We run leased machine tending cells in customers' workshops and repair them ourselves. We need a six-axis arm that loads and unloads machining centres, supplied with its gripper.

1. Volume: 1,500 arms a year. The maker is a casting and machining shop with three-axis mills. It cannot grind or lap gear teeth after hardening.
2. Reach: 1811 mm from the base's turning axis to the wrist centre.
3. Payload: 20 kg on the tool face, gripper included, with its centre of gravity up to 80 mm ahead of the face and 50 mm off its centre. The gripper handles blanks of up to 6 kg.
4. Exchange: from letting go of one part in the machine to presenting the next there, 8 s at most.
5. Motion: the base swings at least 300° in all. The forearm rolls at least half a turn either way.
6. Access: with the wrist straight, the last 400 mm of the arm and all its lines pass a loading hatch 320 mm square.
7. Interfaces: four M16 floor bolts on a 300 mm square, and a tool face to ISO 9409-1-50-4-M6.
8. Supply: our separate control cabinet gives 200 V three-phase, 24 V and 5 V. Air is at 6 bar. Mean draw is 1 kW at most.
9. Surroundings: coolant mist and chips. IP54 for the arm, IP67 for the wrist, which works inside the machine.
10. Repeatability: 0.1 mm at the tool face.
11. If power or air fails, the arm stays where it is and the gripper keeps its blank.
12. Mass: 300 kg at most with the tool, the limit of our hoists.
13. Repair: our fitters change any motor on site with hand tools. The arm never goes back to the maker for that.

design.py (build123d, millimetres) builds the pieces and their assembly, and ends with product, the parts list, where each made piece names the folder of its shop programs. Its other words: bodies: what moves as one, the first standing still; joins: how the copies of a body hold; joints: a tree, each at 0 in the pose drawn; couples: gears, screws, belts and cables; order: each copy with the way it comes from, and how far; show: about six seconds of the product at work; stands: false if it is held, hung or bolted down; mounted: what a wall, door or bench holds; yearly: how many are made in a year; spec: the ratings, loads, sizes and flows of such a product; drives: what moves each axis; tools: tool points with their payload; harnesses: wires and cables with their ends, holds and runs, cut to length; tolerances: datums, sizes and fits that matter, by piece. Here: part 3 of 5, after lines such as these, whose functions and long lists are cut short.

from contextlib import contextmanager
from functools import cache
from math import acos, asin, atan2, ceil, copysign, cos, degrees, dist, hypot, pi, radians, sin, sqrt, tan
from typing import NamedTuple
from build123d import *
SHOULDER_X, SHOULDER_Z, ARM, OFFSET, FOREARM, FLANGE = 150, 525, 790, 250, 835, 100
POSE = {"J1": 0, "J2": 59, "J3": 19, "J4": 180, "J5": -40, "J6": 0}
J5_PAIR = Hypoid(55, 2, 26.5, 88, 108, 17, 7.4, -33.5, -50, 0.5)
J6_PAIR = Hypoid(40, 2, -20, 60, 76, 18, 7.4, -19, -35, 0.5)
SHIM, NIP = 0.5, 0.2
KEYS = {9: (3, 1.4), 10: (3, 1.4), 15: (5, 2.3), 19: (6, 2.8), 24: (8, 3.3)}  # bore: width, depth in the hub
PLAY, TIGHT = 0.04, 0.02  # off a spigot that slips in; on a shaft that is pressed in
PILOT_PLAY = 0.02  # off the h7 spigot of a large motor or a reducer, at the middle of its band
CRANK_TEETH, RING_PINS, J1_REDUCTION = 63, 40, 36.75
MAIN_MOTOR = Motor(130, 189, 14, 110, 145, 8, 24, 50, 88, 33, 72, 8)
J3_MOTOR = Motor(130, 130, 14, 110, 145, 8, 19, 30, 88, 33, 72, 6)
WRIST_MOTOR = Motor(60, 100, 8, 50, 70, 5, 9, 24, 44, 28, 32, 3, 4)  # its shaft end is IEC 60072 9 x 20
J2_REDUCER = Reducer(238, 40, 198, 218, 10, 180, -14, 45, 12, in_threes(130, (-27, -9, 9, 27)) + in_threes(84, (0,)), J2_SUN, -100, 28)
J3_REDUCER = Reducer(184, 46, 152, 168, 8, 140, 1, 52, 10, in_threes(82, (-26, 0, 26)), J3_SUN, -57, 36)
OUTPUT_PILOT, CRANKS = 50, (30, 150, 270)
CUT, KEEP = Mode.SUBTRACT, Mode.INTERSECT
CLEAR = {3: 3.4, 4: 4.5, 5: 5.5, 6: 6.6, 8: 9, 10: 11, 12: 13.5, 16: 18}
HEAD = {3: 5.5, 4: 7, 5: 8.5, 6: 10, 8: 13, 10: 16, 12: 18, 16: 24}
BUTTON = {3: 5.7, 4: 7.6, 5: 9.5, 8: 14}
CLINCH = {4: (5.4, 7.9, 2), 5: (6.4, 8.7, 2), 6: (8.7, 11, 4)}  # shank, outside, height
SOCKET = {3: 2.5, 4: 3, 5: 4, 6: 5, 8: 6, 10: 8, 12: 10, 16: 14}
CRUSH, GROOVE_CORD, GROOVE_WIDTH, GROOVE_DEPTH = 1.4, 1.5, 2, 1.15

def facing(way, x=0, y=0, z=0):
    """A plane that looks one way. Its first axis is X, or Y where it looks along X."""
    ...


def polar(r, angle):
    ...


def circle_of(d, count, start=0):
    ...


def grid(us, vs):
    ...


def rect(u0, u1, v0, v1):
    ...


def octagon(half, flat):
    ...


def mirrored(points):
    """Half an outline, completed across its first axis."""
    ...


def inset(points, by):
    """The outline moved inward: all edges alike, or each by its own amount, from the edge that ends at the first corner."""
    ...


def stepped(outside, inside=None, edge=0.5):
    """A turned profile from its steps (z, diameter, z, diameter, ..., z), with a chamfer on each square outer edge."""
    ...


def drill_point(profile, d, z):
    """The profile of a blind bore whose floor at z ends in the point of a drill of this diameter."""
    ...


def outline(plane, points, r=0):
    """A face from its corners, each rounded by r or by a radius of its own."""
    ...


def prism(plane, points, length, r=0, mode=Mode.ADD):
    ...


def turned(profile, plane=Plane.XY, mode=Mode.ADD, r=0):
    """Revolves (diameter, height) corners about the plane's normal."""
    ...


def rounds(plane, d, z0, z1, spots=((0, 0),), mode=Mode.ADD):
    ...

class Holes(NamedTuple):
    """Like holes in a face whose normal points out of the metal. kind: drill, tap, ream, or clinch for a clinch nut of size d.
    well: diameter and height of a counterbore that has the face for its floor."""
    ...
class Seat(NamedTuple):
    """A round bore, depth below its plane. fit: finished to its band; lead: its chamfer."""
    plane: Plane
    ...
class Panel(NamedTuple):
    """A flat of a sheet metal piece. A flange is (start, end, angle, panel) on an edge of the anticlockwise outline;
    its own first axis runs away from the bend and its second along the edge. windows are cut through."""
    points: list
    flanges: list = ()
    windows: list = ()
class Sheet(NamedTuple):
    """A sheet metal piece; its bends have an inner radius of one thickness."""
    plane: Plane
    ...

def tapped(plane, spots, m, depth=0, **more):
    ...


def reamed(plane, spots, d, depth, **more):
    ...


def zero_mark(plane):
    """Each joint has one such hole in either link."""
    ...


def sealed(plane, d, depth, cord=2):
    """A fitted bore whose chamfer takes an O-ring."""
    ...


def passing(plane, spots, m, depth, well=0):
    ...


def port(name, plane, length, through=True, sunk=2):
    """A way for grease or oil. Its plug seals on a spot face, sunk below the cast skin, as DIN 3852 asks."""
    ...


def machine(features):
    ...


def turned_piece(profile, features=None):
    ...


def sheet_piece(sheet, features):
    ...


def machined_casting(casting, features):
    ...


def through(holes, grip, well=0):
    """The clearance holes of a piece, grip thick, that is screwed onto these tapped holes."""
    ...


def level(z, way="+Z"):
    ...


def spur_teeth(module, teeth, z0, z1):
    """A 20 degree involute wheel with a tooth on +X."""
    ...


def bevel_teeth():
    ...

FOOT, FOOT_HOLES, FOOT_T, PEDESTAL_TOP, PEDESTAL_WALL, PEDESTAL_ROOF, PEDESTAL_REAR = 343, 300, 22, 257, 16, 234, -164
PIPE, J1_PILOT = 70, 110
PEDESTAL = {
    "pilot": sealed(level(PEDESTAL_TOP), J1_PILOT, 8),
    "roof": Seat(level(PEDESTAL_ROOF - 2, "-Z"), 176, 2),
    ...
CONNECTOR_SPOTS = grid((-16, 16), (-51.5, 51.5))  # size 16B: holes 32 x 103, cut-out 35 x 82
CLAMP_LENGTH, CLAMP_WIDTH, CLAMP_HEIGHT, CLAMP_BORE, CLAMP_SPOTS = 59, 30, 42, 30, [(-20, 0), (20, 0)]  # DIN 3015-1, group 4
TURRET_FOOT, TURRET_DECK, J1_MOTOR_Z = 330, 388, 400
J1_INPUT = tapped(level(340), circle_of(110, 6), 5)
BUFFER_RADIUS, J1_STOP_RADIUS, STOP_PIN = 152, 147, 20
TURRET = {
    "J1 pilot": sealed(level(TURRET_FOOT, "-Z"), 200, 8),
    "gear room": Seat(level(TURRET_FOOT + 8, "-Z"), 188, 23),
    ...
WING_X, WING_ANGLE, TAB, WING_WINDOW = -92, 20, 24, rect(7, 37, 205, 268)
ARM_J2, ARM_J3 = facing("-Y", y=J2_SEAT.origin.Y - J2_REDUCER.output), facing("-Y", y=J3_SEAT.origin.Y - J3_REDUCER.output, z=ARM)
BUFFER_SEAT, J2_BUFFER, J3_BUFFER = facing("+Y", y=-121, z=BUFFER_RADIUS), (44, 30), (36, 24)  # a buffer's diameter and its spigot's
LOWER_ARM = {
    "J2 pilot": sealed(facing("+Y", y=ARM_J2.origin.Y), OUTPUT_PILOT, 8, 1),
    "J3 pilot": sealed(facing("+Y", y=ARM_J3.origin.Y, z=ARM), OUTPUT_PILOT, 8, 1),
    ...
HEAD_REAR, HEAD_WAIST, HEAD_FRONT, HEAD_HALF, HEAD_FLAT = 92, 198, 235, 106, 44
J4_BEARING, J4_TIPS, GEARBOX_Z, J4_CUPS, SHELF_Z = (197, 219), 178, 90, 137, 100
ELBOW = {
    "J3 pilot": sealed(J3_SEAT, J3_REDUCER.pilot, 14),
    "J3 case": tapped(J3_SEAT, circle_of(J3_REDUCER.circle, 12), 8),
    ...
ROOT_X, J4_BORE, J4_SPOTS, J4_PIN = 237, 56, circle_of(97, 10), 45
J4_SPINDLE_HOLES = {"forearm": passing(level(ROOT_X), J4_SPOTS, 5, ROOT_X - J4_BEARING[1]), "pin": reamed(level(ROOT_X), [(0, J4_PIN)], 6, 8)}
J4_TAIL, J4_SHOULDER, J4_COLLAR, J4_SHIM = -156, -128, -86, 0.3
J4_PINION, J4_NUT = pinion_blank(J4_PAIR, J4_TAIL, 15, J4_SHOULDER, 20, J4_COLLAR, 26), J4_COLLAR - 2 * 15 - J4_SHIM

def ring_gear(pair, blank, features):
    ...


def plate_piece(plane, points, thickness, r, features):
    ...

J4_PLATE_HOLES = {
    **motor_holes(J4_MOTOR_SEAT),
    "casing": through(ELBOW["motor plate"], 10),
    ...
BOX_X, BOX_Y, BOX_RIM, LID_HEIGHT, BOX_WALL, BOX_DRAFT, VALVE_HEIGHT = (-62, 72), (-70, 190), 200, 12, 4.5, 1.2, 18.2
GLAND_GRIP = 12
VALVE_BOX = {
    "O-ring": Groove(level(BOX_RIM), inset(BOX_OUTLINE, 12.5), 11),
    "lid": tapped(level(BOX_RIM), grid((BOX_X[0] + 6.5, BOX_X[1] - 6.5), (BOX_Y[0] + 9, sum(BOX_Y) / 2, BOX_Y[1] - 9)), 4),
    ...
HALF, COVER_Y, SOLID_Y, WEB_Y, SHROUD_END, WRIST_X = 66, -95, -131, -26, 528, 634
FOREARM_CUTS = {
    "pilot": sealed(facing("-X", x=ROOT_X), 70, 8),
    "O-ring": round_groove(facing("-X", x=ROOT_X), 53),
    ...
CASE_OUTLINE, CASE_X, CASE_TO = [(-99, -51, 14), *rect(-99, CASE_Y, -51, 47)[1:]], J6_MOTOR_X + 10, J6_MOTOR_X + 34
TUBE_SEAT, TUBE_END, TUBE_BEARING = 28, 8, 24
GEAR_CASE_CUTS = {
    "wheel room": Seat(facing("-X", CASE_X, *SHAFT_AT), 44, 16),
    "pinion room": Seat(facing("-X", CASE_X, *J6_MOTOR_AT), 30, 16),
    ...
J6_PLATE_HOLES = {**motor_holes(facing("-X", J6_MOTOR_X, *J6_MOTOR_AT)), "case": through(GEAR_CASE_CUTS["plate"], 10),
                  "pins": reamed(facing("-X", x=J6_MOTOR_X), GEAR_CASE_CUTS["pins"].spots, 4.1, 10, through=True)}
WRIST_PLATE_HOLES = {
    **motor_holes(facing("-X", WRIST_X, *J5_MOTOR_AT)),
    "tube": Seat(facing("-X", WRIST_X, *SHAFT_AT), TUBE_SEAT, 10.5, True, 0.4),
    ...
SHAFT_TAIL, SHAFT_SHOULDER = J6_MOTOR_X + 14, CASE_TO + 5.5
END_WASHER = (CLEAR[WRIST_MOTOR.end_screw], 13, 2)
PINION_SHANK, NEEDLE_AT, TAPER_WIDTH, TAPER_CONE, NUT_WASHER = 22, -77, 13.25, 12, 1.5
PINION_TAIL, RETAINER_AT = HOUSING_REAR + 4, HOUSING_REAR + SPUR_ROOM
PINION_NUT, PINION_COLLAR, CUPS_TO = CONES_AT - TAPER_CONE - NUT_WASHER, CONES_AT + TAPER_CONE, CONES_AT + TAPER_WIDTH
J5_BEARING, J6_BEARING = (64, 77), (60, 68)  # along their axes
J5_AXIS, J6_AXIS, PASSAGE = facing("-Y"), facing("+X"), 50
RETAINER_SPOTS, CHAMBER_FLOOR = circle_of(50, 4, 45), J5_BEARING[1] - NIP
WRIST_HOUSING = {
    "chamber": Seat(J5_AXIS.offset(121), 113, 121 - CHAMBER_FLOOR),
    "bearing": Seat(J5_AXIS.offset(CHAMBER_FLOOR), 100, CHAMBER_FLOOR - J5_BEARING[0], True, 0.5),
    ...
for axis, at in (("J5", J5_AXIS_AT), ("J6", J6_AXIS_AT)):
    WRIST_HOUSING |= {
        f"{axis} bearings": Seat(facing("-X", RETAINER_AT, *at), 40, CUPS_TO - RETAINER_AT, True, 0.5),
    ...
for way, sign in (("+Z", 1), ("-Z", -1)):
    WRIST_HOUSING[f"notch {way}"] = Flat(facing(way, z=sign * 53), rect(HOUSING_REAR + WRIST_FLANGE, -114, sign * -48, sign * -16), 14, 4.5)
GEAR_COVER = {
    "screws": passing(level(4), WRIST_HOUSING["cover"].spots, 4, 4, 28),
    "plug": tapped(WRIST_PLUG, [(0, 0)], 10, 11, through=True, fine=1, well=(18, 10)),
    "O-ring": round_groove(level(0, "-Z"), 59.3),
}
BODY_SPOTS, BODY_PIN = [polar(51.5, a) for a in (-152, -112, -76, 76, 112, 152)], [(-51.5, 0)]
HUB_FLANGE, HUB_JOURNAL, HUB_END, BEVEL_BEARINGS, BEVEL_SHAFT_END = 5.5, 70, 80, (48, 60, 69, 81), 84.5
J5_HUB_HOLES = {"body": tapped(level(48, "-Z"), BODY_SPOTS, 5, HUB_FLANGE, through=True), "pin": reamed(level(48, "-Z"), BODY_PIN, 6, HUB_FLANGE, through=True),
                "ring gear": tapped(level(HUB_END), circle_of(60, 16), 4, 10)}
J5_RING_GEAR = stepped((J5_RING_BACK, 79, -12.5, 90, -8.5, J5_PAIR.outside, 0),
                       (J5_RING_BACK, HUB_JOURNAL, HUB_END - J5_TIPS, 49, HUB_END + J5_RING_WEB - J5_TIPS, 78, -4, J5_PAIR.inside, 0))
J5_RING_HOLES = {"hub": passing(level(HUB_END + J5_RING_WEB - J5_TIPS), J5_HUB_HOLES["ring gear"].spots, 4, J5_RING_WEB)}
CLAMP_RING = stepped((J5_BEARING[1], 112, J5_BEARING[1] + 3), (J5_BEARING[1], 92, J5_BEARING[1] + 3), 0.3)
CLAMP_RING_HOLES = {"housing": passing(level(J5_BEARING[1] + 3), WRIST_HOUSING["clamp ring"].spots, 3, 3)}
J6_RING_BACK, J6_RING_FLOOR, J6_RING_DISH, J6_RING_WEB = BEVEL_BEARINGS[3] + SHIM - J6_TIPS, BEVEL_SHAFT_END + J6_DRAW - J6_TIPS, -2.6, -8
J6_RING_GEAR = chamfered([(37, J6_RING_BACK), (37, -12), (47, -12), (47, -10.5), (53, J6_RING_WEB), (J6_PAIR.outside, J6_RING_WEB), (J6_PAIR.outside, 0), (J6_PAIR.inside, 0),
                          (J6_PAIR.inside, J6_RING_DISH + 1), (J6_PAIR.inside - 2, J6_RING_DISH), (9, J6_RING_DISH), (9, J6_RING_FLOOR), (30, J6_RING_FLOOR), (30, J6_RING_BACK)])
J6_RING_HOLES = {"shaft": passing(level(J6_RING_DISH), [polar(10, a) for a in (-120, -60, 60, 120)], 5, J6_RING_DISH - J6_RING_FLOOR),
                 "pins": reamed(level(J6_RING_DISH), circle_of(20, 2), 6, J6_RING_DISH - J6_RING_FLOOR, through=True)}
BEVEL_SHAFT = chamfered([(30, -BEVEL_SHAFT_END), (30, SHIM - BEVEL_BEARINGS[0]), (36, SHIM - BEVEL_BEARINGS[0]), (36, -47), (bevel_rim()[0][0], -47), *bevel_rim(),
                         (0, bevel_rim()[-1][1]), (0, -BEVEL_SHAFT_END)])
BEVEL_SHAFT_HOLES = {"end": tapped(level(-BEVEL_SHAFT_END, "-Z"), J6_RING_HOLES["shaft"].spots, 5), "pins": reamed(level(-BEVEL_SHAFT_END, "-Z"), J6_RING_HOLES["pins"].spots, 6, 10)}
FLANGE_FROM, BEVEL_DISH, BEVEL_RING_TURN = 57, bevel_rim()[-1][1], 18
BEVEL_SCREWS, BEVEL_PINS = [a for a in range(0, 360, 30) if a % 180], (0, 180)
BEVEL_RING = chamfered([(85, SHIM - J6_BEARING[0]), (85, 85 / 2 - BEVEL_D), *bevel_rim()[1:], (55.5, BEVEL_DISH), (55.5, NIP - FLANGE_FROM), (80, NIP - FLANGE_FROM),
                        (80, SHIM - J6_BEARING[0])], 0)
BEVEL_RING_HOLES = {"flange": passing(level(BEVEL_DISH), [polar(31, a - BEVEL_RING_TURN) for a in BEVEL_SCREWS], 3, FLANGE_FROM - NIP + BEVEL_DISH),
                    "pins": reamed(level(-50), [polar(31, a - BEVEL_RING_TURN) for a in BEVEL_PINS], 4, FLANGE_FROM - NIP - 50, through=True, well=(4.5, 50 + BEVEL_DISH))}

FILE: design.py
def make_j5_ring_gear():
    return ring_gear(J5_PAIR, J5_RING_GEAR, J5_RING_HOLES)


def make_j5_clamp_ring():
    return turned_piece(CLAMP_RING, CLAMP_RING_HOLES)


def hexagon(across_flats):
    return circle_of(across_flats / cos(radians(30)), 6)


def make_j6_ring_gear():
    return ring_gear(J6_PAIR, J6_RING_GEAR, J6_RING_HOLES)


def make_bevel_shaft():
    with BuildPart() as shaft:
        turned(BEVEL_SHAFT)
        bevel_teeth()
        machine(BEVEL_SHAFT_HOLES)
    return shaft.part


def make_bevel_ring():
    with BuildPart() as gear:
        turned(BEVEL_RING)
        bevel_teeth()
        machine(BEVEL_RING_HOLES)
    return gear.part


RING_FROM, RING_TO, RING_HALF, BODY_FACE, BODY_DISH, BODY_SKIRT = 26, 75, 62, -26, -29, -57
J6_ZERO = 225  # where the flange's pin and the body's mark lie round J6
WRIST_BODY = {
    "hub recess": Seat(J5_AXIS.offset(-BODY_SKIRT), 114, 9),
    "hub pilot": sealed(J5_AXIS.offset(48), 90, 14.5, 1),
    "bearing": Seat(J6_AXIS.offset(RING_TO), 96, RING_TO - J6_BEARING[0], True, 0.8),
    "bevel room": Seat(J6_AXIS.offset(J6_BEARING[0]), 90, J6_BEARING[0] - 33),
    "seal": Seat(J6_AXIS.offset(33), 63, 5, True, 0.5),
    "liner": Seat(J6_AXIS.offset(28), 56, 28 - RING_FROM),
    "hub": passing(facing("+Y", y=-33.4), BODY_SPOTS, 5, 14.6, 10),
    "pin": reamed(J5_AXIS.offset(48), BODY_PIN, 6.05, 12),
    "cap": tapped(J6_AXIS.offset(RING_TO), circle_of(105, 8, 22.5), 4, 11),
    **port("drain", facing("-Z", 46, -15, -RING_HALF), 23),
    "J5 zero": zero_mark(facing("+Z", 0, -40, RING_HALF - 0.5)),
    "J6 zero": zero_mark(facing("+X", RING_TO, *polar(66, J6_ZERO))),
    "torque arm": tapped(level(RING_HALF), grid((37, 55), [-10]), 4, 8),
    "line bracket": tapped(facing("+Y", y=RING_HALF + 1), grid((40, 60), [0]), 4, 8),
    "conduit": tapped(facing("-X", x=RING_FROM), [polar(51, a) for a in (-90, -45, 45, 90)], 4),
}


@cache
def wrist_body_casting():
    plate = mirrored([(-65, 27), (-28, RING_HALF - 0.5), (50, RING_HALF - 0.5)])
    ring = mirrored([(RING_HALF, RING_HALF), (BODY_SKIRT, RING_HALF)])
    with BuildPart() as casting:
        loft([outline(J5_AXIS.offset(-BODY_SKIRT), plate, 14), outline(J5_AXIS.offset(3 - BODY_FACE), plate, 14), outline(J5_AXIS.offset(-BODY_FACE), inset(plate, 3), 12)], ruled=True)
        loft([outline(facing("+Y", y=y), mirrored([(-half, half, half - 1), (60, half)])) for y, half in ((BODY_DISH, 34), (BODY_FACE, 42))], mode=CUT)
        loft([outline(J6_AXIS.offset(x), [(*p, r - by) for p, r in zip(inset(ring, by), (58, 14, 14, 58))]) for x, by in ((RING_FROM, 3), (RING_FROM + 3, 0), (RING_TO, 0))], ruled=True)
        prism(facing("+Y", y=RING_HALF - 4), rect(32, 68, -9, 9), 5, 4)
    return casting.part


def make_wrist_body():
    return machined_casting(wrist_body_casting(), WRIST_BODY)


# The liner is pressed into the flange and turns with it, in a lip seal of the wrist body
LINER_D, LINER_TO = 55, 67
LINER = stepped((RING_FROM + 0.5, LINER_D + 2 * TIGHT, LINER_TO), (RING_FROM + 0.5, PASSAGE, LINER_TO), 0.6)
CAP_GROOVE = (96 - 2 * GROOVE_DEPTH, 70.5, 70.5 + GROOVE_WIDTH)  # floor, from, to
CAP_RING = stepped((J6_BEARING[1], 96 - PLAY, RING_TO + NIP, 113.5, 85, 96, 91), (J6_BEARING[1], 91, 69, 87, 73, 72, 83, 80, 91))
J6_CAP = [*CAP_RING[:2], (96 - PLAY, CAP_GROOVE[1]), CAP_GROOVE[:2], CAP_GROOVE[::2], (96 - PLAY, CAP_GROOVE[2]), *CAP_RING[2:]]
J6_CAP_HOLES = {"body": passing(level(85), WRIST_BODY["cap"].spots, 4, 85 - RING_TO - NIP)}
FLANGE_D, FLANGE_PIN = 64, [polar(57 / 2, J6_ZERO)]
TOOL_FLANGE = stepped((FLANGE_FROM, 80, J6_BEARING[1], 85, 72, 65, 93, FLANGE_D - PLAY, FLANGE), (FLANGE_FROM, LINER_D, LINER_TO, PASSAGE, FLANGE))
TOOL_FLANGE_HOLES = {
    "bevel": tapped(level(FLANGE_FROM, "-Z"), [polar(31, a) for a in BEVEL_SCREWS], 3),
    "bevel pins": reamed(level(FLANGE_FROM, "-Z"), [polar(31, a) for a in BEVEL_PINS], 4, 6),
    "tool": tapped(level(FLANGE), circle_of(57, 8, 22.5), 4),
    "pin": reamed(level(FLANGE), FLANGE_PIN, 4, 6),
}
LINE_BRACKET = Sheet(facing("+Y", y=RING_HALF + 1), 2, Panel(mirrored([(-17, -17, 15), (17, -17, 8), (30, -8, 8), (67, -8, 3)])))
LINE_BRACKET_HOLES = {"body": through(WRIST_BODY["line bracket"], 2), "grommet": Holes(LINE_BRACKET.plane.offset(2), [(0, 0)], 22, 2, through=True)}
# The tongue lies in a slot of the rotary feed's collar and keeps it from turning with J6
TONGUE, TONGUE_TO = 10, 150
TORQUE_ARM = Sheet(level(RING_HALF), 3, Panel([(30, -20, 3), (70, -20, 10), (132, -TONGUE / 2, 10), (TONGUE_TO, -TONGUE / 2, 2), (TONGUE_TO, TONGUE / 2, 2), (30, TONGUE / 2, 3)]))
TORQUE_ARM_HOLES = {"body": through(WRIST_BODY["torque arm"], 3)}


def make_wrist_liner():
    return turned_piece(LINER)


def make_j6_bearing_cap():
    return turned_piece(J6_CAP, J6_CAP_HOLES)


def make_tool_flange():
    return turned_piece(TOOL_FLANGE, TOOL_FLANGE_HOLES)


def make_torque_arm():
    return sheet_piece(TORQUE_ARM, TORQUE_ARM_HOLES)


def make_line_bracket():
    return sheet_piece(LINE_BRACKET, LINE_BRACKET_HOLES)


# ---------------------------------------------------------------- tool, along J6 from the wrist centre

# A rotary feed-through, a spacer and a two-jaw gripper
ADAPTER_TO, FEED_TO, SPACER_TO, STEM_TO, GRIPPER_TO, JAW_TO, FINGER_TO, JAW_STROKE = 132, 190, 278, 340, 420, 430, 520, 8
TOOL_ADAPTER = stepped((FLANGE - 4, 78, ADAPTER_TO - 8, 63, ADAPTER_TO), (FLANGE - 4, FLANGE_D, FLANGE, 26, ADAPTER_TO - 6, 31.5, ADAPTER_TO))
TOOL_ADAPTER_HOLES = {  # the front is ISO 9409-1-50-4-M6
    "flange": through(TOOL_FLANGE_HOLES["tool"], 12, ADAPTER_TO - FLANGE - 12),
    "tool": tapped(level(ADAPTER_TO), circle_of(50, 4, 45), 6),
    "pin": Holes(level(ADAPTER_TO), [(25, 0)], 6, 8, "ream"),
    "flange pin": reamed(level(FLANGE, "-Z"), [(u, -v) for u, v in FLANGE_PIN], 4.05, 7),
}
FEED_FRONT = tapped(level(FEED_TO), circle_of(76, 4, 45), 6)
TOOL_SPACER = stepped((FEED_TO - 4, 63 - PLAY, FEED_TO, 108, FEED_TO + 14, 98, SPACER_TO), (FEED_TO - 4, 56, SPACER_TO), 1)
TOOL_SPACER_HOLES = {"feed": through(FEED_FRONT, 34, SPACER_TO - FEED_TO - 34), "stem": tapped(level(SPACER_TO), grid((-10, 10), (-37, 37)), 6)}
GRIPPER_STEM = drill_point(stepped((SPACER_TO - 4, 56 - PLAY, SPACER_TO, 90, SPACER_TO + 10, 56, STEM_TO), (SPACER_TO - 4, 44, STEM_TO - 10, 11, STEM_TO)), 20, STEM_TO - 10)
GRIPPER_FOOT = tapped(level(STEM_TO, "-Z"), circle_of(30, 4, 45), 5)
GRIPPER_STEM_HOLES = {"spacer": passing(level(SPACER_TO, "-Z"), TOOL_SPACER_HOLES["stem"].spots, 6, 10), "gripper": passing(level(STEM_TO), GRIPPER_FOOT.spots, 5, 10)}
# A pair of pilot-operated check valves on the gripper's ports shuts its air in when the supply or a hose fails
HOLDING_VALVE, HOLDING_VALVE_HEIGHT = tapped(facing("+Y", 0, 28, 383), grid((-16, 16), [0]), 4), 13
JAW_HOLES = tapped(level(JAW_TO), grid([30], (-8, 8)), 5)
FINGER = (facing("-Y", y=16), [(12, JAW_TO), (38, JAW_TO), (38, JAW_TO + 10), (24, JAW_TO + 10, 0), (24, FINGER_TO - 8), (20, FINGER_TO), (12, FINGER_TO),
                              (12, FINGER_TO - 6), (17, FINGER_TO - 18, 7), (12, FINGER_TO - 30)], 32, 0)
FINGER_HOLES = {"jaw": passing(level(JAW_TO, "-Z"), JAW_HOLES.spots, 5, 10)}


def make_tool_adapter():
    return turned_piece(TOOL_ADAPTER, TOOL_ADAPTER_HOLES)


def make_tool_spacer():
    return turned_piece(TOOL_SPACER, TOOL_SPACER_HOLES)


def make_gripper_stem():
    return turned_piece(GRIPPER_STEM, GRIPPER_STEM_HOLES)


def make_finger():
    return plate_piece(*FINGER, FINGER_HOLES)


# ---------------------------------------------------------------- bought parts

def make_screw(m, length, button=False):
    with BuildPart() as screw:
        if button:
            turned([(0, -length), (m - 1, -length), (m, 0.5 - length), (m, 0), (BUTTON[m], 0), (BUTTON[m], 0.55 * m, 0.45 * m), (0, 0.55 * m)])
        else:
            turned([(0, -length), (m - 1, -length), (m, 0.5 - length), (m, 0), (HEAD[m], 0), (HEAD[m], 0.9 * m), (HEAD[m] - 0.2 * m, m), (0, m)])
        prism(level(m * (0.2 if button else 0.45)), hexagon(SOCKET[m] * (0.75 if button else 1)), m, mode=CUT)
    return screw.part


def make_ring(bore, outside, width, edge=0.3):
    return turned_piece(stepped((0, outside, width), (0, bore, width), edge))


RIB, CAGE_ROOM = 0.5, 0.15  # the width of a bearing ring's rib, and the room between it and the cage


def make_inner_ring(bore, outside, width, cone=0, cup=0):
    """A tapered roller bearing has the back of its cone, with the rib that guides the rollers, on z = 0, and that of its narrower cup at its width."""
    race = bore + 0.32 * (outside - bore)
    if not cone:
        return make_ring(bore, race, width, 0.4)
    return turned_piece(stepped((0, race + 2, width - cup + RIB, race, cone), (0, bore, cone), 0.4))


def make_grooved_ring(bore, outside, width):
    """The inner ring of a deep groove ball bearing, whose shoulders locate the balls and with them the outer ring."""
    race = bore + 0.32 * (outside - bore)
    return turned_piece(stepped((0, race + 1.6, RIB, race, width - RIB, race + 1.6, width), (0, bore, width), 0.4))


def make_cage(bore, outside, width, cone=0, cup=0, race=0.32):
    """The rolling elements in their cage, which stands back from the faces. Needles run on the shaft itself, at race 0."""
    z0, z1 = width - (cup or width) + RIB + CAGE_ROOM, width - RIB - CAGE_ROOM
    return turned_piece(stepped((z0, bore + 0.66 * (outside - bore) - 0.02, z1), (z0, bore + race * (outside - bore) + 0.02, z1), 0))


def make_outer_ring(bore, outside, width, cone=0, cup=0):
    race, z0 = bore + 0.66 * (outside - bore), width - (cup or width)
    return turned_piece(stepped((z0, outside, width), (z0, race - 1.6, z0 + RIB, race, width - RIB, race - 1.6, width), 0.4))


def make_motor_cage(motor):
    return turned_piece(stepped((-0.1 * motor.length, 1.6 * motor.journal, -2), (-0.1 * motor.length, motor.journal + 0.04, -2)))


def make_seal(bore, outside, width):
    """Its open side, toward the oil, is +Z."""
    step = (outside - bore) / 16
    return turned_piece([(outside, 0), (outside, width - 0.6), (outside - step, width), (outside - 4 * step, width), (outside - 4 * step, width / 4), (bore + 7 * step, width / 4),
                         (bore + 3 * step, width - 1), (bore, width - 2), (bore, width - 3), (bore + 2 * step, 0)])


def crushed(cord):
    """How far the middle of an O-ring in a chamfer lies from each of its three faces."""
    return CRUSH * cord * (1 - 1 / sqrt(2))


def make_spigot_o_ring(spigot, cord):
    return make_o_ring(spigot + 2 * crushed(cord), cord)


def make_o_ring(mean, cord):
    with BuildPart() as ring:
        Torus(mean / 2, cord / 2)
    return ring.part


def make_laid_o_ring(groove):
    """An O-ring as it lies in its groove."""
    path = groove.path()
    with BuildPart() as ring:
        with BuildSketch(Plane(path @ 0, x_dir=(0, 0, 1), z_dir=path % 0)):
            Circle(GROOVE_CORD / 2)
        sweep(path=path)
    return ring.part


def make_stop_pin():
    with BuildPart() as pin:
        turned(stepped((0, STOP_PIN + 2 * TIGHT, 60), (0, 12, 60), 1.5))
        prism(Plane.XY, rect(0, STOP_PIN, -0.5, 0.5), 60, mode=CUT)
    return pin.part


def make_edge_trim():
    with BuildPart() as trim:
        prism(Plane.XY, WING_WINDOW, 2, 3)
        for z in (-1, 2):
            prism(level(z), inset(WING_WINDOW, -1.5), 1, 4.5)
        prism(level(-1), inset(WING_WINDOW, 1.5), 4, 1.5, CUT)
    return trim.part


def make_key(width, length):
    return plate_piece(Plane.XY, rect(-width / 2, width / 2, -length / 2, length / 2), width, width / 2, {})


def make_lock_nut(m, outside, width):
    with BuildPart() as nut:
        turned([(m, 0), (outside - 5, 0), (outside, 1.2), (outside, width), (m, width)])
        with PolarLocations(outside / 2, 4):
            Box(4, 3.5, 2 * width, mode=CUT)
    return nut.part


def make_panel_nut(m, flats):
    return plate_piece(Plane.XY, hexagon(flats), 4, 0, {"thread": Holes(level(4), [(0, 0)], m, 4, through=True)})


def motor_sockets(motor):
    """Mouth and size of the power socket and of the pulse coder's. On a small motor they are angled, so that the plugs lie across it."""
    power, coder = -motor.length, -motor.length - 0.6 * motor.cap_length
    if motor.large:
        return (facing("+X", motor.square / 2 + 12, 0, power + 20), 26), (facing("+X", motor.cap / 2 + 7, 0, coder), 14)
    return (facing("+Y", motor.square / 2 + 20, -10, power + 14), 18), (facing("+Y", motor.cap / 2 + 6, -6, coder), 12)


def socket(mouth, size):
    if mouth.z_dir.X > 0.5:
        rounds(mouth, size, -13, 0)
    else:
        prism(mouth, rect(-1.6 * size, size / 2, -size / 2, size / 2), -9, 3)


def make_motor(motor):
    half = motor.square / 2
    with BuildPart() as housing:
        prism(Plane.XY, octagon(half, 0.86 * half), -motor.flange)
        prism(level(-motor.flange), octagon(half, 0.41 * half), motor.flange - motor.length, 3)
        socket(*motor_sockets(motor)[0])
        turned(stepped((-1, motor.spigot - PILOT_PLAY, 6), (-1, 0, 3, motor.spigot - 16, 6)) if motor.large else stepped((-1, motor.spigot - PLAY, 3)))
        turned(stepped((-motor.length, motor.journal + 0.1, -0.93 * motor.length, 0.8 * motor.square, -0.72 * motor.length, motor.journal + 0.1, -0.68 * motor.length,
                        motor.rotor + 1, -0.12 * motor.length, motor.journal + 0.1, -0.1 * motor.length - 0.05, 1.6 * motor.journal + 0.02, -1.95, motor.journal + 0.1, 3), edge=0), mode=CUT)
        passing(Plane.XY, motor.spots(), motor.screw, motor.flange).cut()
    return housing.part


def shaft_end(motor):
    return {"end": tapped(level(motor.reach), [(0, 0)], motor.end_screw, max(2.5 * motor.end_screw, 9))}


def make_rotor(motor):
    width, depth = KEYS[motor.shaft]
    journal = (motor.journal, motor.shoulder) if motor.shoulder else ()
    with BuildPart() as rotor:
        turned(stepped((-motor.length - 8, motor.journal, -0.66 * motor.length, motor.rotor, -0.14 * motor.length, *journal, motor.shaft - 0.02, motor.reach)))
        key = (0.42 * motor.reach, motor.reach - 4) if motor.large else (motor.shoulder + 3, motor.reach - 3)
        prism(facing("+X"), rect(-width / 2, width / 2, *key), motor.shaft / 2 + depth - 0.3, width / 2)
        machine(shaft_end(motor))
    return rotor.part


def make_brake(motor):
    z0, z1 = -0.93 * motor.length, -0.72 * motor.length
    return turned_piece(stepped((z0, 0.8 * motor.square, z1), (z0, motor.journal + 0.2, z1)))


def make_coder(motor):
    half, rear = motor.cap / 2, -motor.length
    plate = min(motor.square / 2 - 1, half + 16)
    with BuildPart() as coder:
        prism(level(rear), octagon(plate, 0.41 * plate), -7, 3)
        loft([outline(level(rear - 7), octagon(half, 0.55 * half), 5), outline(level(rear - motor.cap_length), octagon(half - 3, 0.55 * half - 2), 5)])
        socket(*motor_sockets(motor)[1])
        if plate > half + 10:
            rounds(Plane.XY, 8, rear - 6, rear - 11, circle_of(2 * plate - 10, 4, 45))
        rounds(Plane.XY, motor.journal + 0.2, rear, rear - 9, mode=CUT)
    return coder.part


def case_holes(reducer):
    return passing(level(reducer.grip), circle_of(reducer.circle, 12), reducer.screw, reducer.grip)


def carrier_holes(reducer):
    return {"output": tapped(level(reducer.output), reducer.output_spots, reducer.output_screw, 21)}


def make_reducer_case(reducer):
    neck = reducer.circle - HEAD[reducer.screw] - 2
    profile = stepped((-8, reducer.pilot - PILOT_PLAY, 0, reducer.case, reducer.grip, neck, reducer.case_length), (-8, reducer.pilot - 4, 1, reducer.carrier + 0.1, reducer.case_length))
    return turned_piece(profile, {"screws": case_holes(reducer)})


def make_reducer_carrier(reducer):
    back = level(reducer.inner, "-Z")
    bores = {"cranks": Holes(back, [polar(reducer.crank_radius, -a) for a in CRANKS], 18.1, 38, through=True), "input": Holes(back, [(0, 0)], 24, 20, through=True),
             "grease": Holes(back, [(0, 0)], 16, reducer.output + 6 - reducer.inner, through=True)}
    return turned_piece(stepped((reducer.inner, reducer.carrier, reducer.output, OUTPUT_PILOT - PLAY, reducer.output + 6)), carrier_holes(reducer) | bores)


def make_crankshaft(reducer):
    z0, z1 = reducer.motor + reducer.sun.z0 + 1, reducer.motor + reducer.sun.z1 - 1
    with BuildPart() as crank:
        spur_teeth(reducer.sun.module, CRANK_TEETH, z0, z1)
        rounds(Plane.XY, 18, z1, reducer.inner + 37.9)
    return crank.part


J1_CARRIER_HOLES = {"pedestal": tapped(level(PEDESTAL_TOP, "-Z"), PEDESTAL["carrier"].spots, 12, 21)}


def make_j1_carrier():
    spigot = PEDESTAL_TOP - 6
    grease = {"cranks": Holes(level(334), circle_of(116, 3), 24, 46, through=True), "ways": Holes(level(spigot, "-Z"), circle_of(94, 3), 11, 48, through=True)}
    return turned_piece(stepped((spigot, J1_PILOT - PILOT_PLAY, PEDESTAL_TOP, 186, 334), (spigot, 72, 310, 120.1, 334)), J1_CARRIER_HOLES | grease)


def make_j1_case():
    return turned_piece(stepped((PEDESTAL_TOP + 2, 250, TURRET_FOOT, 200 - PILOT_PLAY, 337), (PEDESTAL_TOP + 2, 186.1, 337)), {"screws": through(TURRET["J1 case"], 50, 22)})


def make_j1_input():
    return turned_piece(stepped((310.1, 120, 340), (310.1, 72, 335, 80, 340)), {"gear": J1_INPUT})


def make_j4_inner_ring():
    return turned_piece(stepped((0, 122, 22), (0, 80, 22)), {"screws": passing(level(22), J4_SPOTS, 5, 22)})


def make_j4_outer_ring():
    return turned_piece(stepped((0, 165, 22), (0, 134, 0.5, 122.1, 21.5, 134, 22)), {"screws": passing(level(5.5, "-Z"), ELBOW["outer ring"].spots, 5, 16.5, 5.5)})

def make_clamp():
    # Its two halves part to take the bundle, and a rubber wrap makes that up to the bore; drawn as one
    with BuildPart() as clamp:
        prism(Plane.XY, rect(-CLAMP_LENGTH / 2, CLAMP_LENGTH / 2, -CLAMP_WIDTH / 2, CLAMP_WIDTH / 2), CLAMP_HEIGHT, 7)
        rounds(facing("+Y", z=CLAMP_HEIGHT / 2), CLAMP_BORE, -CLAMP_WIDTH, CLAMP_WIDTH, mode=CUT)
        passing(level(CLAMP_HEIGHT - 7), CLAMP_SPOTS, 6, CLAMP_HEIGHT - 7, 7).cut()
    return clamp.part


def make_stop_buffer(d, spigot):
    return turned_piece(stepped((-8, spigot - PLAY, 0, d, 35), (-8, CLEAR[12], 20, HEAD[12] + 2, 35), 1))


def make_eye_bolt():
    with BuildPart() as bolt:
        turned([(0, -17), (9, -17), (10, -16.5), (10, 0), (25, 0), (25, 4), (14, 9), (0, 9)])
        with Locations(facing("-Y", z=24)):
            Torus(17.5, 4.5)
    return bolt.part


def make_connector():
    with BuildPart() as connector:
        prism(Plane.XY, rect(-21.5, 21.5, -56.5, 56.5), 5, 4)
        prism(Plane.XY, rect(-21, 21, -46.5, 46.5), 29, 5)
        prism(level(12), rect(-18, 18, -43.5, 43.5), 17, 3, CUT)
        prism(Plane.XY, rect(-17, 17, -39, 39), -12, 3)
        passing(level(5), CONNECTOR_SPOTS, 4, 5).cut()
    return connector.part


def make_battery_case():
    with BuildPart() as case:
        prism(Plane.XY, rect(-72, 72, -24, 24), 4, 5)
        prism(Plane.XY, rect(-59, 59, -23, 23), 58, 8)
        rounds(Plane.XY, 12, -8, 0)
        passing(level(4), grid((-66, 66), [0]), 4, 4).cut()
    return case.part


def make_bulkhead(m, collar, outside, inside):
    """A fitting or socket that passes a panel at z = 0 and takes a nut behind it."""
    return turned_piece(stepped((-inside, m, 0, collar, 5, m, outside)))


def make_grommet(bore):
    return turned_piece(stepped((-4, 25, -2, 22, 0, 25, 2), (-4, bore, 2), 0.4))


def make_gland():
    # Its seal closes from 6.5 to 3 mm; all are drawn closed on 6
    with BuildPart() as gland:
        turned([(0, -8), (12, -8), (12, 5.5), (16.7, 5.5), (16.7, 16), (12, 22), (0, 22)])
        prism(Plane.XY, hexagon(15), 3.5)
        turned(stepped((-8, 7, GLAND_GRIP - 4, 6, GLAND_GRIP + 4, 7, 22), edge=0), mode=CUT)
    return gland.part


def make_silencer():
    with BuildPart() as silencer:
        turned(stepped((-8, 12, 8), (-8, 7, 3, 0, 8)))
        prism(Plane.XY, hexagon(15), 5)
        rounds(Plane.XY, 7, -8, 3, mode=CUT)
    return silencer.part


# The grommet only guides: the tool's lines pass below the motors' cables
TOOL_WAY, MOTOR_WAY = -13, 13


def make_j4_grommet():
    holes = {"cables": Holes(level(8), [(0, -MOTOR_WAY), (0, -TOOL_WAY)], 22, 12, through=True)}
    return turned_piece(stepped((-1.5, 67.5, 0, 66, 5, 88, 10.5), (-1.5, 0, 8, 62, 10.5)), holes)


def make_valve():
    with BuildPart() as valve:
        prism(Plane.XY, rect(-9, 9, -36, 36), VALVE_HEIGHT, 1)
        rounds(Plane.XY, 10, VALVE_HEIGHT, VALVE_HEIGHT + 8, grid([0], (-12, 0, 12)))
        prism(level(VALVE_HEIGHT), rect(-6, 6, -35, -28), 6)
        passing(level(VALVE_HEIGHT), VALVE_BOX["valve"].spots, 3, VALVE_HEIGHT).cut()
    return valve.part


def make_holding_valve():
    return plate_piece(HOLDING_VALVE.plane, rect(-22, 22, -7, 23), HOLDING_VALVE_HEIGHT, 2, {"screws": through(HOLDING_VALVE, HOLDING_VALVE_HEIGHT)})


def make_rotary_feed():
    holes = {"adapter": through(TOOL_ADAPTER_HOLES["tool"], 9, 50), "tool": FEED_FRONT, "pin": Holes(level(ADAPTER_TO, "-Z"), [(25, 0)], 6.05, 9)}
    return turned_piece(stepped((ADAPTER_TO - 5, 31.5 - PLAY, ADAPTER_TO, 104, 138, 80, 170, 104, FEED_TO), (ADAPTER_TO - 5, 20, FEED_TO - 5, 63, FEED_TO)), holes)


def make_rotary_feed_collar():
    with BuildPart() as collar:
        turned(stepped((138.1, 104, 152, 98, 156, 104, 169.9), (138.1, 80.1, 169.9)))
        prism(level(140), rect(-22, 22, 44, 88), 28, 4)
        prism(level(140), rect(-TONGUE / 2 - 0.25, TONGUE / 2 + 0.25, RING_HALF - 0.5, RING_HALF + TORQUE_ARM.t + 0.5), TONGUE_TO - 139, mode=CUT)
    return collar.part


def make_cable_clip():
    with BuildPart() as clip:
        prism(Plane.XY, rect(0, 22, -6, 6), 2)
        rounds(facing("+Y", z=8.5), 16.5, -6, 6)
        rounds(facing("+Y", z=8.5), 13.5, -6, 6, mode=CUT)
        passing(level(2), [(15, 0)], 5, 2).cut()
    return clip.part


def make_gripper():
    with BuildPart() as gripper:
        prism(level(STEM_TO), rect(-48, 48, -28, 28), GRIPPER_TO - STEM_TO, 3)
        prism(facing("+X", x=-46), [(*p[::-1],) for p in mirrored([(397.9, 18.05), (412.05, 18.05), (412.05, 14.05), (GRIPPER_TO, 14.05)])], 92, mode=CUT)
        for y in (-28, 24):
            for x in (-30, 26):
                prism(level(STEM_TO), rect(x, x + 4, y, y + 4), 54, mode=CUT)
        GRIPPER_FOOT.cut()
        HOLDING_VALVE.cut()
    return gripper.part


def make_jaw():
    with BuildPart() as jaw:
        prism(level(404), rect(12, 38, -14, 14), JAW_TO - 404)
        prism(level(404), rect(12, 38, -18, 18), 8)
        prism(level(398), rect(-11, 38, 0.5, 18), 6)
        JAW_HOLES.cut()
    return jaw.part


def make_plug():
    with BuildPart() as plug:
        turned(stepped((-8, 10, 0, 14, 3)))
        prism(level(-2), hexagon(5), 5, mode=CUT)
    return plug.part


def make_sight_glass():
    return turned_piece(stepped((-9, 20, 0, 32, 6), (-9, 14, 2, 0, 4.5, 22, 6)))


def make_clinch_nut(m):
    shank, outside, height = CLINCH[m]
    return turned_piece(stepped((-0.9, shank, 0, outside, height), (-0.9, m, height), 0))


# ---------------------------------------------------------------- pieces

IRON, CAST_AL, ALUMINIUM, STEEL, SHEET, GEAR_STEEL = "ductile iron", "aluminium A356", "aluminium 6061-T6", "steel C45", "steel DC01", "case-hardening steel 16MnCr5"
YELLOW, GREY, PALE, BLACK = "#f4d800 paint", "#484b50 paint", "#bccac8 paint", "#1b1d22 paint"


def thread(d, pitch, z0, z1, male=True):
    return {"male": male, "d": d, "pitch": pitch, "from": [0, 0, z0], "to": [0, 0, z1]}


def threads_of(features, more=()):
    found = [t for f in (features or {}).values() if isinstance(f, Holes) for t in f.threads()] + list(more)
    return {"threads": found} if found else {}


J4_PINION_THREAD, WRIST_PINION_THREAD = thread(20, 1, J4_SHOULDER, J4_NUT + 1), thread(17, 1, PINION_TAIL + 10, PINION_NUT + 1)
MADE = {
    "Pedestal": (IRON, GREY, PEDESTAL),
    "Connector plate": (SHEET, GREY, None),
    "Pedestal bracket": (SHEET, "zinc steel", None),
    "Cable pipe": (STEEL, "blackened steel", None),
    "Centre gear": (GEAR_STEEL, "steel", None),
    "J1 pinion": (GEAR_STEEL, "steel", None),
    "Turret": (IRON, YELLOW, TURRET),
    "Turret hood": ("ABS", "#f4d800 plastic", None),
    "Hood panel": (SHEET, YELLOW, None),
    "Cable cover": (SHEET, YELLOW, None),
    "Shoulder bracket": (SHEET, YELLOW, None),
    "J2 input gear": (GEAR_STEEL, "steel", None),
    "J3 input gear": (GEAR_STEEL, "steel", None),
    "Lower arm": (CAST_AL, YELLOW, LOWER_ARM),
    "Arm cap": (ALUMINIUM, YELLOW, None),
    "Cable channel": (SHEET, YELLOW, None),
    "Elbow casing": (CAST_AL, YELLOW, ELBOW),
    "Elbow hood": ("ABS", "#f4d800 plastic", None),
    "J4 spindle": (STEEL, "blackened steel", J4_SPINDLE_HOLES),
    "J4 ring gear": (GEAR_STEEL, "steel", None),
    "J4 ring shim": (SHEET, "steel", None),
    "J4 pinion": (GEAR_STEEL, "steel", None, [J4_PINION_THREAD]),
    "J4 spur wheel": (GEAR_STEEL, "steel", None),
    "J4 retainer": (STEEL, "blackened steel", None),
    "Seal carrier": (ALUMINIUM, "aluminium", None),
    "J4 motor plate": (ALUMINIUM, "black anodised aluminium", J4_PLATE_HOLES),
    "Rear plate": ("mild steel S235", "#252c3c paint", None),
    "J4 motor cover": (SHEET, YELLOW, None),
    "Valve box": (CAST_AL, PALE, VALVE_BOX),
    "Valve box lid": (CAST_AL, PALE, None),
    "Terminal board": ("FR4", "green plastic", None),
    "Forearm": (CAST_AL, YELLOW, FOREARM_CUTS),
    "Forearm cover": (CAST_AL, YELLOW, None),
    "Forearm gasket": ("rubber NBR", "black rubber", None),
    "Forearm hatch": (SHEET, YELLOW, None),
    "J6 gear case": (ALUMINIUM, "aluminium", GEAR_CASE_CUTS),
    "J6 motor plate": (ALUMINIUM, "aluminium", J6_PLATE_HOLES),
    "Wrist motor plate": (ALUMINIUM, YELLOW, WRIST_PLATE_HOLES),
    "J6 drive shaft": (STEEL, "steel", None),
    "J6 shaft tube": (ALUMINIUM, "aluminium", None),
    "Motor pinion": (GEAR_STEEL, "steel", None),
    "J5 spur wheel": (GEAR_STEEL, "steel", None),
    "J6 spur wheel": (GEAR_STEEL, "steel", None),
    "Wrist housing": (CAST_AL, YELLOW, WRIST_HOUSING),
    "Wrist gear cover": (CAST_AL, YELLOW, GEAR_COVER),
    "J5 pinion": (GEAR_STEEL, "steel", None, [WRIST_PINION_THREAD]),
    "J6 pinion": (GEAR_STEEL, "steel", None, [WRIST_PINION_THREAD]),
    "Pinion retainer": ("mild steel S235", "blackened steel", None),
    "J5 hub": (STEEL, "blackened steel", J5_HUB_HOLES),
    "J5 ring gear": (GEAR_STEEL, "steel", None),
    "J5 clamp ring": (STEEL, "blackened steel", None),
    "J6 ring gear": (GEAR_STEEL, "steel", None),
    "Bevel shaft": (GEAR_STEEL, "steel", BEVEL_SHAFT_HOLES),
    "Bevel spacer": (STEEL, "steel", None),
    "Bevel ring": (GEAR_STEEL, "steel", None),
    "Wrist body": (CAST_AL, YELLOW, WRIST_BODY),
    "Wrist liner": ("stainless steel 420", "stainless steel", None),
    "J6 bearing cap": (STEEL, "blackened steel", None),
    "Tool flange": (STEEL, "blackened steel", TOOL_FLANGE_HOLES),
    "Line bracket": (SHEET, BLACK, None),
    "Torque arm": (SHEET, BLACK, None),
    "Tool adapter": (ALUMINIUM, "black anodised aluminium", TOOL_ADAPTER_HOLES),
    "Tool spacer": (ALUMINIUM, "aluminium", TOOL_SPACER_HOLES),
    "Gripper stem": (ALUMINIUM, "black anodised aluminium", None),
    "Finger": ("aluminium 7075-T6", "black anodised aluminium", None),
    "J5 motor pinion": (GEAR_STEEL, "steel", None),
    "Needle bearing sleeve": (ALUMINIUM, "aluminium", None),
}
PIECES = {name: {"folder": name.lower().replace(" ", "_"), "material": material, "finish": finish, **threads_of(*threads)}
          for name, (material, finish, *threads) in MADE.items()}


def buy(name, what, grams, finish="steel", material=STEEL, features=None, threads=()):
    PIECES[name] = {"bought": what, "grams": grams, "finish": finish, "material": material, **threads_of(features, threads)}


for size, motor, what, grams in (
        ("Main", MAIN_MOTOR, "AC servo motor 200 V 2.7 kW 12 N m 4500 rpm, 130 flange, with 12 N m brake and absolute encoder", (8400, 3600, 1700, 400)),
        ("J3", J3_MOTOR, "AC servo motor 200 V 1.4 kW 5 N m 4500 rpm, 130 flange, with 8 N m brake and absolute encoder", (4600, 2300, 1200, 400)),
        ("Wrist", WRIST_MOTOR, "AC servo motor 200 V 0.5 kW 1.3 N m 5000 rpm, 60 flange, IP67, with 1.3 N m brake and absolute encoder", (950, 390, 260, 100))):
    buy(f"{size} motor", what, grams[0], BLACK)
    buy(f"{size} motor rotor", what, grams[1], features=shaft_end(motor))
    buy(f"{size} motor ball cage", what, round(motor.journal ** 3 / 220), material="bearing steel 100Cr6")
    buy(f"{size} motor brake", what, grams[2], "zinc steel")
    buy(f"{size} motor encoder", what, grams[3], "#a8241e plastic", "PA6-GF30")
for axis, reducer, what, grams in (
        ("J2", J2_REDUCER, "cycloidal reducer RV-160N class, ratio 141, 1600 N m, with main bearings and lip seal", (4700, 11600, 560)),
        ("J3", J3_REDUCER, "cycloidal reducer RV-60N class, ratio 141, 600 N m, with main bearings and lip seal", (3100, 5000, 270))):
    buy(f"{axis} reducer case", what, grams[0], YELLOW)
    buy(f"{axis} reducer carrier", what, grams[1], "blackened steel", features=carrier_holes(reducer))
    buy(f"{axis} reducer crankshaft", what, grams[2])
HOLLOW_REDUCER = "hollow cycloidal reducer RV-120C class, ratio 36.75, 1176 N m, with main bearings and lip seal"
buy("J1 reducer case", HOLLOW_REDUCER, 9000, "blackened steel")
buy("J1 reducer carrier", HOLLOW_REDUCER, 10500, "blackened steel", features=J1_CARRIER_HOLES)
buy("J1 reducer input", HOLLOW_REDUCER, 1500, features={"gear": J1_INPUT})
BEARINGS = {  # bore, outside, width, and the widths of cone and cup
    "Centre gear bearing": ("ball bearing 6816 80x100x10", (80, 100, 10), 150),
    "J4 pinion bearing": ("tapered roller bearing 32004 20x42x15", (20, 42, 15, 15, 12), 98),
    "Wrist pinion bearing": ("tapered roller bearing 30203 17x40x13.25", (17, 40, TAPER_WIDTH, TAPER_CONE, 11), 79),
    "Pinion needle bearing": ("needle roller bearing NK 22/16 22x30x16", (PINION_SHANK, 30, 16), 30),
    "Drive shaft bearing": ("ball bearing 61901-2RS C3 12x24x6", (12, 24, 6), 12),
    "Bevel shaft bearing": ("tapered roller bearing 32906 30x47x12", (30, 47, 12, 12, 9), 74),
    "J5 bearing": ("crossed roller bearing RB7013 70x100x13", (70, 100, 13), 350),
    "Wrist bearing": ("crossed roller bearing RA8008 80x96x8", (80, 96, 8), 110),
}
for name, (what, sizes, grams) in BEARINGS.items():
    for part, share in (("cage", 0.35), ("outer ring", 0.65)) if "needle" in what else (("inner ring", 0.32), ("cage", 0.22), ("outer ring", 0.46)):
        buy(f"{name} {part}", what, round(share * grams), material="bearing steel 100Cr6")
for bore, outside in ((30, 36), (33, 40), (70, 79), (80, 85)):
    buy(f"Shim {bore}x{outside}", f"precision steel shim ring, bore {bore}, outside {outside}, chosen from 0.2 to 0.8 thick", round((outside ** 2 - bore ** 2) * SHIM / 162, 1))
for ring, grams in (("inner", 1100), ("outer", 1500)):
    buy(f"J4 bearing {ring} ring", "crossed roller bearing RU124 80x165x22", grams, material="bearing steel 100Cr6")
for sizes in ((70, 85, 8), (110, 130, 12), (65, 80, 8), (80, 95, 8), (12, 24, 7)):
    buy("Lip seal {}x{}".format(*sizes), "radial shaft seal DIN 3760 {}x{}x{}".format(*sizes), sizes[0] // 3, "black rubber", "rubber NBR")
for width, length in ((3, 8), (3, 14), (5, 16)):
    buy(f"Key {width}x{length}", f"parallel key DIN 6885 A {width}x{width}x{length}", round(width * width * length / 140, 1))
buy("Carrier O-ring", "O-ring NBR 168 x 3", 5, "black rubber", "rubber NBR")
buy("Lip seal 55x63", "slim radial shaft seal G 55x63x5", 7, "black rubber", "rubber NBR")
buy("Cap O-ring", "O-ring NBR 93 x 1.5", 0.7, "black rubber", "rubber NBR")
buy("Lock nut KM4", "bearing lock nut KM4 M20x1, self-locking", 19, threads=[thread(20, 1, 0, 6, False)])
buy("Lock nut KM3", "bearing lock nut KM3 M17x1, self-locking", 13, threads=[thread(17, 1, 0, 5, False)])
buy("Panel nut M14", "panel nut M14x1", 3, "zinc steel", threads=[thread(14, 1, 0, 4, False)])
buy("Panel nut M20", "panel nut M20x1.5", 6, "zinc steel", threads=[thread(20, 1.5, 0, 4, False)])
buy("Small washer M10", "hardened washer ISO 7092 10.5x18x1.6", 2)
buy("Small washer M12", "hardened washer ISO 7092 13x20x2", 3)
buy("Shaft end washer", "shaft end washer {}x{}x{}".format(*END_WASHER), 2)
buy("Bearing shim", "steel shim ring DIN 988, bore 30, outside 42, 0.3 thick", 1.6)
buy("Support washer", "support washer DIN 988 S 17x24x1.5", 2.6)
buy("Cable clamp", "cable clamp DIN 3015-1 group 4, 30 mm", 35, "black plastic", "PA6")
buy("Channel spacer", "round spacer 12x6.6x35", 20, "zinc steel")
buy("Stop pin", "slotted spring pin ISO 8752 20x60", 92, "blackened steel", "spring steel")
for axis, buffer, grams in (("J2", J2_BUFFER, 190), ("J3", J3_BUFFER, 120)):
    buy(f"{axis} stop buffer", "stop buffer {}x35, rubber on a flanged steel sleeve with a {} mm spigot".format(*buffer), grams, "black rubber")
buy("Eye bolt", "lifting eye bolt DIN 580 M10", 110, "zinc steel", threads=[thread(10, 1.5, 0, -17)])
buy("Oil plug", "screw plug DIN 908 M10x1 with seal", 7, "blackened steel", threads=[thread(10, 1, 0, -8)])
buy("Sight glass", "oil sight glass M20x1.5", 18, "aluminium", ALUMINIUM, threads=[thread(20, 1.5, 0, -9)])
buy("Base connector", "heavy-duty connector, bulkhead housing size 16B with crimp insert, 500 V", 230, "grey paint", ALUMINIUM)
buy("Battery case", "encoder back-up case with four LR14 cells, 6 V, a 0.5 A fuse and six pairs of leads", 380, "black plastic", "ABS")
buy("Air bulkhead", "push-in bulkhead fitting M14x1, 6 mm", 18, "chrome", "brass C360", threads=[thread(14, 1, 0, -14)])
buy("Tool socket", "panel socket M12 8-pin on an M20x1.5 bush", 30, "chrome", "brass C360", threads=[thread(20, 1.5, 0, -12)])
buy("Grommet 13", "split rubber grommet 13 x 22", 2, "black rubber", "rubber NBR")
buy("Silencer", "sintered bronze exhaust silencer M12x1.5", 11, "brass", "brass C360", threads=[thread(12, 1.5, 0, -8)])
buy("Edge trim", "rubber grommet strip for 2 mm sheet", 2, "black rubber", "rubber NBR")
buy("Plate gasket", "self-adhesive gasket of closed-cell NBR, 3 thick, cut to the rebate in the pedestal", 3, "black rubber", "rubber NBR")
buy("Cable clip", "P-clip DIN 3016, 13 mm, rubber lined", 6, "zinc steel")
buy("J4 grommet", "split two-hole cable grommet for a 66 mm hole", 60, "black rubber", "rubber NBR")
buy("Solenoid valve", "5/2 solenoid valve 24 V 1 W with 6 mm push-in ports", 70, "aluminium", ALUMINIUM)
ROTARY_FEED = "rotary feed-through ISO 9409-1-50, two air ways and a four-way slip ring"
buy("Rotary feed", ROTARY_FEED, 850, "aluminium", ALUMINIUM, {"tool": FEED_FRONT})
buy("Rotary feed collar", ROTARY_FEED, 380, "#34363c paint", ALUMINIUM)
GRIPPER = "parallel gripper with double-acting air cylinder, 50 mm bore, 6 bar, jaws timed by rack and pinion, two reed sensors"
buy("Gripper", GRIPPER, 1000, "#8b9096 paint", ALUMINIUM, {"foot": GRIPPER_FOOT, "valve": HOLDING_VALVE})
buy("Holding valve", "double pilot-operated check valve, flange-mounted, with 4 mm push-in ports", 50, "black anodised aluminium", ALUMINIUM)
buy("Gripper jaw", GRIPPER, 170, "blackened steel", features={"finger": JAW_HOLES})
PIECES |= {f"Clinch nut M{m}": {"bought": f"CLINCH M{m}"} for m in CLINCH}
PIECES |= {name: {"bought": what} for name, what in (("Cable gland", "GLAND M12"), ("Dowel 4x12", "ISO2338 4x12"), ("Dowel 5x24", "ISO2338 5x24"), ("Dowel 6x16", "ISO2338 6x16"))}


def close_features(features):
    """The bands of the fitted seats, and close positions on the dowel holes."""
    limits = {"N7": [-0.008, 0.013]}  # of the 30 mm seats, about their size as drawn
    seats = [{"at": f.plane.offset(-f.depth / 2).origin, "d": f.bore, "size": limits.get(f.band, f.band), "ra": 1.6}
             for f in features.values() if isinstance(f, Seat) and f.fit]
    return seats + [{"at": place.position, "d": f.d, "position": 0.05} for f in features.values() if isinstance(f, Holes) and f.kind == "ream" for place in f.places(-f.depth / 2)]


TOLERANCES = {name: {"general": "ISO 2768-mK", "features": close} for name, (_, _, features, *_) in MADE.items() if (close := close_features(features or {}))}
TOLERANCES["J6 shaft tube"] = {"general": "ISO 2768-mK", "features": [{"at": [0, 0, z], "d": TUBE_BEARING, "size": "H7", "ra": 1.6} for z in (CASE_TO + 3, WRIST_X - 3)]}
# The tracks of the lip seals are hardened, and plunge ground without lead: diameter, from, to
SEAL_TRACKS = {
    "Cable pipe": [(PIPE - PLAY, 368, 384)],
    "J4 spindle": [(65, HEAD_REAR + 2, HEAD_REAR + 18), (110, J4_BEARING[1], 228)],
    "J6 drive shaft": [(12, WRIST_X, WRIST_X + 11)],
    "J5 hub": [(80, 56, 63)],
    "Wrist liner": [(LINER_D + 2 * TIGHT, RING_FROM + 1, 36)],
    "Tool flange": [(65, 80, 88)],
}
for name, tracks in SEAL_TRACKS.items():
    TOLERANCES.setdefault(name, {"general": "ISO 2768-mK", "features": []})["features"] += [
        {"at": [d / 2, 0, (z0 + z1) / 2], "size": "js6", "ra": 0.4} for d, z0, z1 in tracks]
# The faces that set a nip or an end play
for name, limit, points in (("Wrist housing", 0.03, [(48, -J5_BEARING[0], 0), (55, -CHAMBER_FLOOR, 0)]),
                            ("Wrist body", 0.02, [(J6_BEARING[0], 46.5, 0), (RING_TO, 55, 0)]),
                            ("J6 bearing cap", 0.02, [(46.7, 0, J6_BEARING[1]), (53, 0, RING_TO + NIP)]),
                            ("Tool flange", 0.02, [(37, 0, FLANGE_FROM), (41, 0, J6_BEARING[1])]),
                            ("Bevel ring", 0.02, [(37, 0, NIP - FLANGE_FROM), (41, 0, SHIM - J6_BEARING[0])]),
                            ("Bevel shaft", 0.03, [(16.5, 0, SHIM - BEVEL_BEARINGS[0]), (0, 0, -BEVEL_SHAFT_END)]),
                            ("Bevel spacer", 0.03, [(16.3, 0, BEVEL_BEARINGS[1]), (16.3, 0, BEVEL_BEARINGS[2] - SHIM)]),
                            ("J6 shaft tube", 0.05, [(11.3, 0, CASE_TO + 6), (11.3, 0, WRIST_X - 6)]),
                            ("J6 drive shaft", 0.05, [(6.5, 0, SHAFT_SHOULDER), (6.5, 0, WRIST_X - 6)]),
                            ("J6 ring gear", 0.04, [(16.7, 0, J6_RING_BACK), (0, 6, J6_RING_FLOOR)])):
    TOLERANCES.setdefault(name, {"general": "ISO 2768-mK", "features": []})["features"] += [{"at": list(point), "place": limit} for point in points]
# A reducer's seat and pilot are the datums: the motor's pilot is in line with them, and the arm's far flange parallel and at its distance
for name, first, second, zone in (("Turret", "J2 pilot", "J2 spigot", 0.05), ("Elbow casing", "J3 pilot", "J3 spigot", 0.06), ("Lower arm", "J2 pilot", "J3 pilot", 0.1)):
    datum, seat = (MADE[name][2][key] for key in (first, second))
    TOLERANCES[name]["datums"] = [datum.plane.from_local_coords(p) for p in ((datum.d / 2 + 3.4, 0, 0), (datum.d / 2, 0, -5))]
    next(f for f in TOLERANCES[name]["features"] if f["at"] == seat.plane.offset(-seat.depth / 2).origin)["position"] = zone
TOLERANCES["Lower arm"]["features"].append({"at": ARM_J3.from_local_coords((60, 0)), "place": 0.06})
# A tool centres in the adapter's recess, or on its front, which is 63 h8
TOLERANCES["Tool adapter"]["features"] += [{"at": [0, 0, ADAPTER_TO - 3], "d": 31.5, "size": "H7", "ra": 1.6},
                                           {"at": [31.5, 0, ADAPTER_TO - 4], "size": [-0.046, 0], "ra": 1.6}]
TOLERANCES["together"] = [["J6 ring gear", "Bevel shaft"], ["Bevel ring", "Tool flange"]]

# ---------------------------------------------------------------- places, bodies and order of assembly

LINK = {"pedestal": Location()}
LINK["turret"] = Rot(Z=POSE["J1"])
LINK["lower arm"] = LINK["turret"] * Pos(SHOULDER_X, 0, SHOULDER_Z) * Rot(Y=POSE["J2"])
LINK["elbow"] = LINK["lower arm"] * Pos(Z=ARM) * Rot(Y=-POSE["J3"])
LINK["forearm"] = LINK["elbow"] * Pos(Z=OFFSET) * Rot(X=POSE["J4"])
LINK["wrist"] = LINK["forearm"] * Pos(X=FOREARM) * Rot(Y=-POSE["J5"])
LINK["flange"] = LINK["wrist"] * Rot(X=POSE["J6"])
PLACES, BODIES, JOINS, ORDER = {}, {name: [] for name in LINK}, [], [[]]
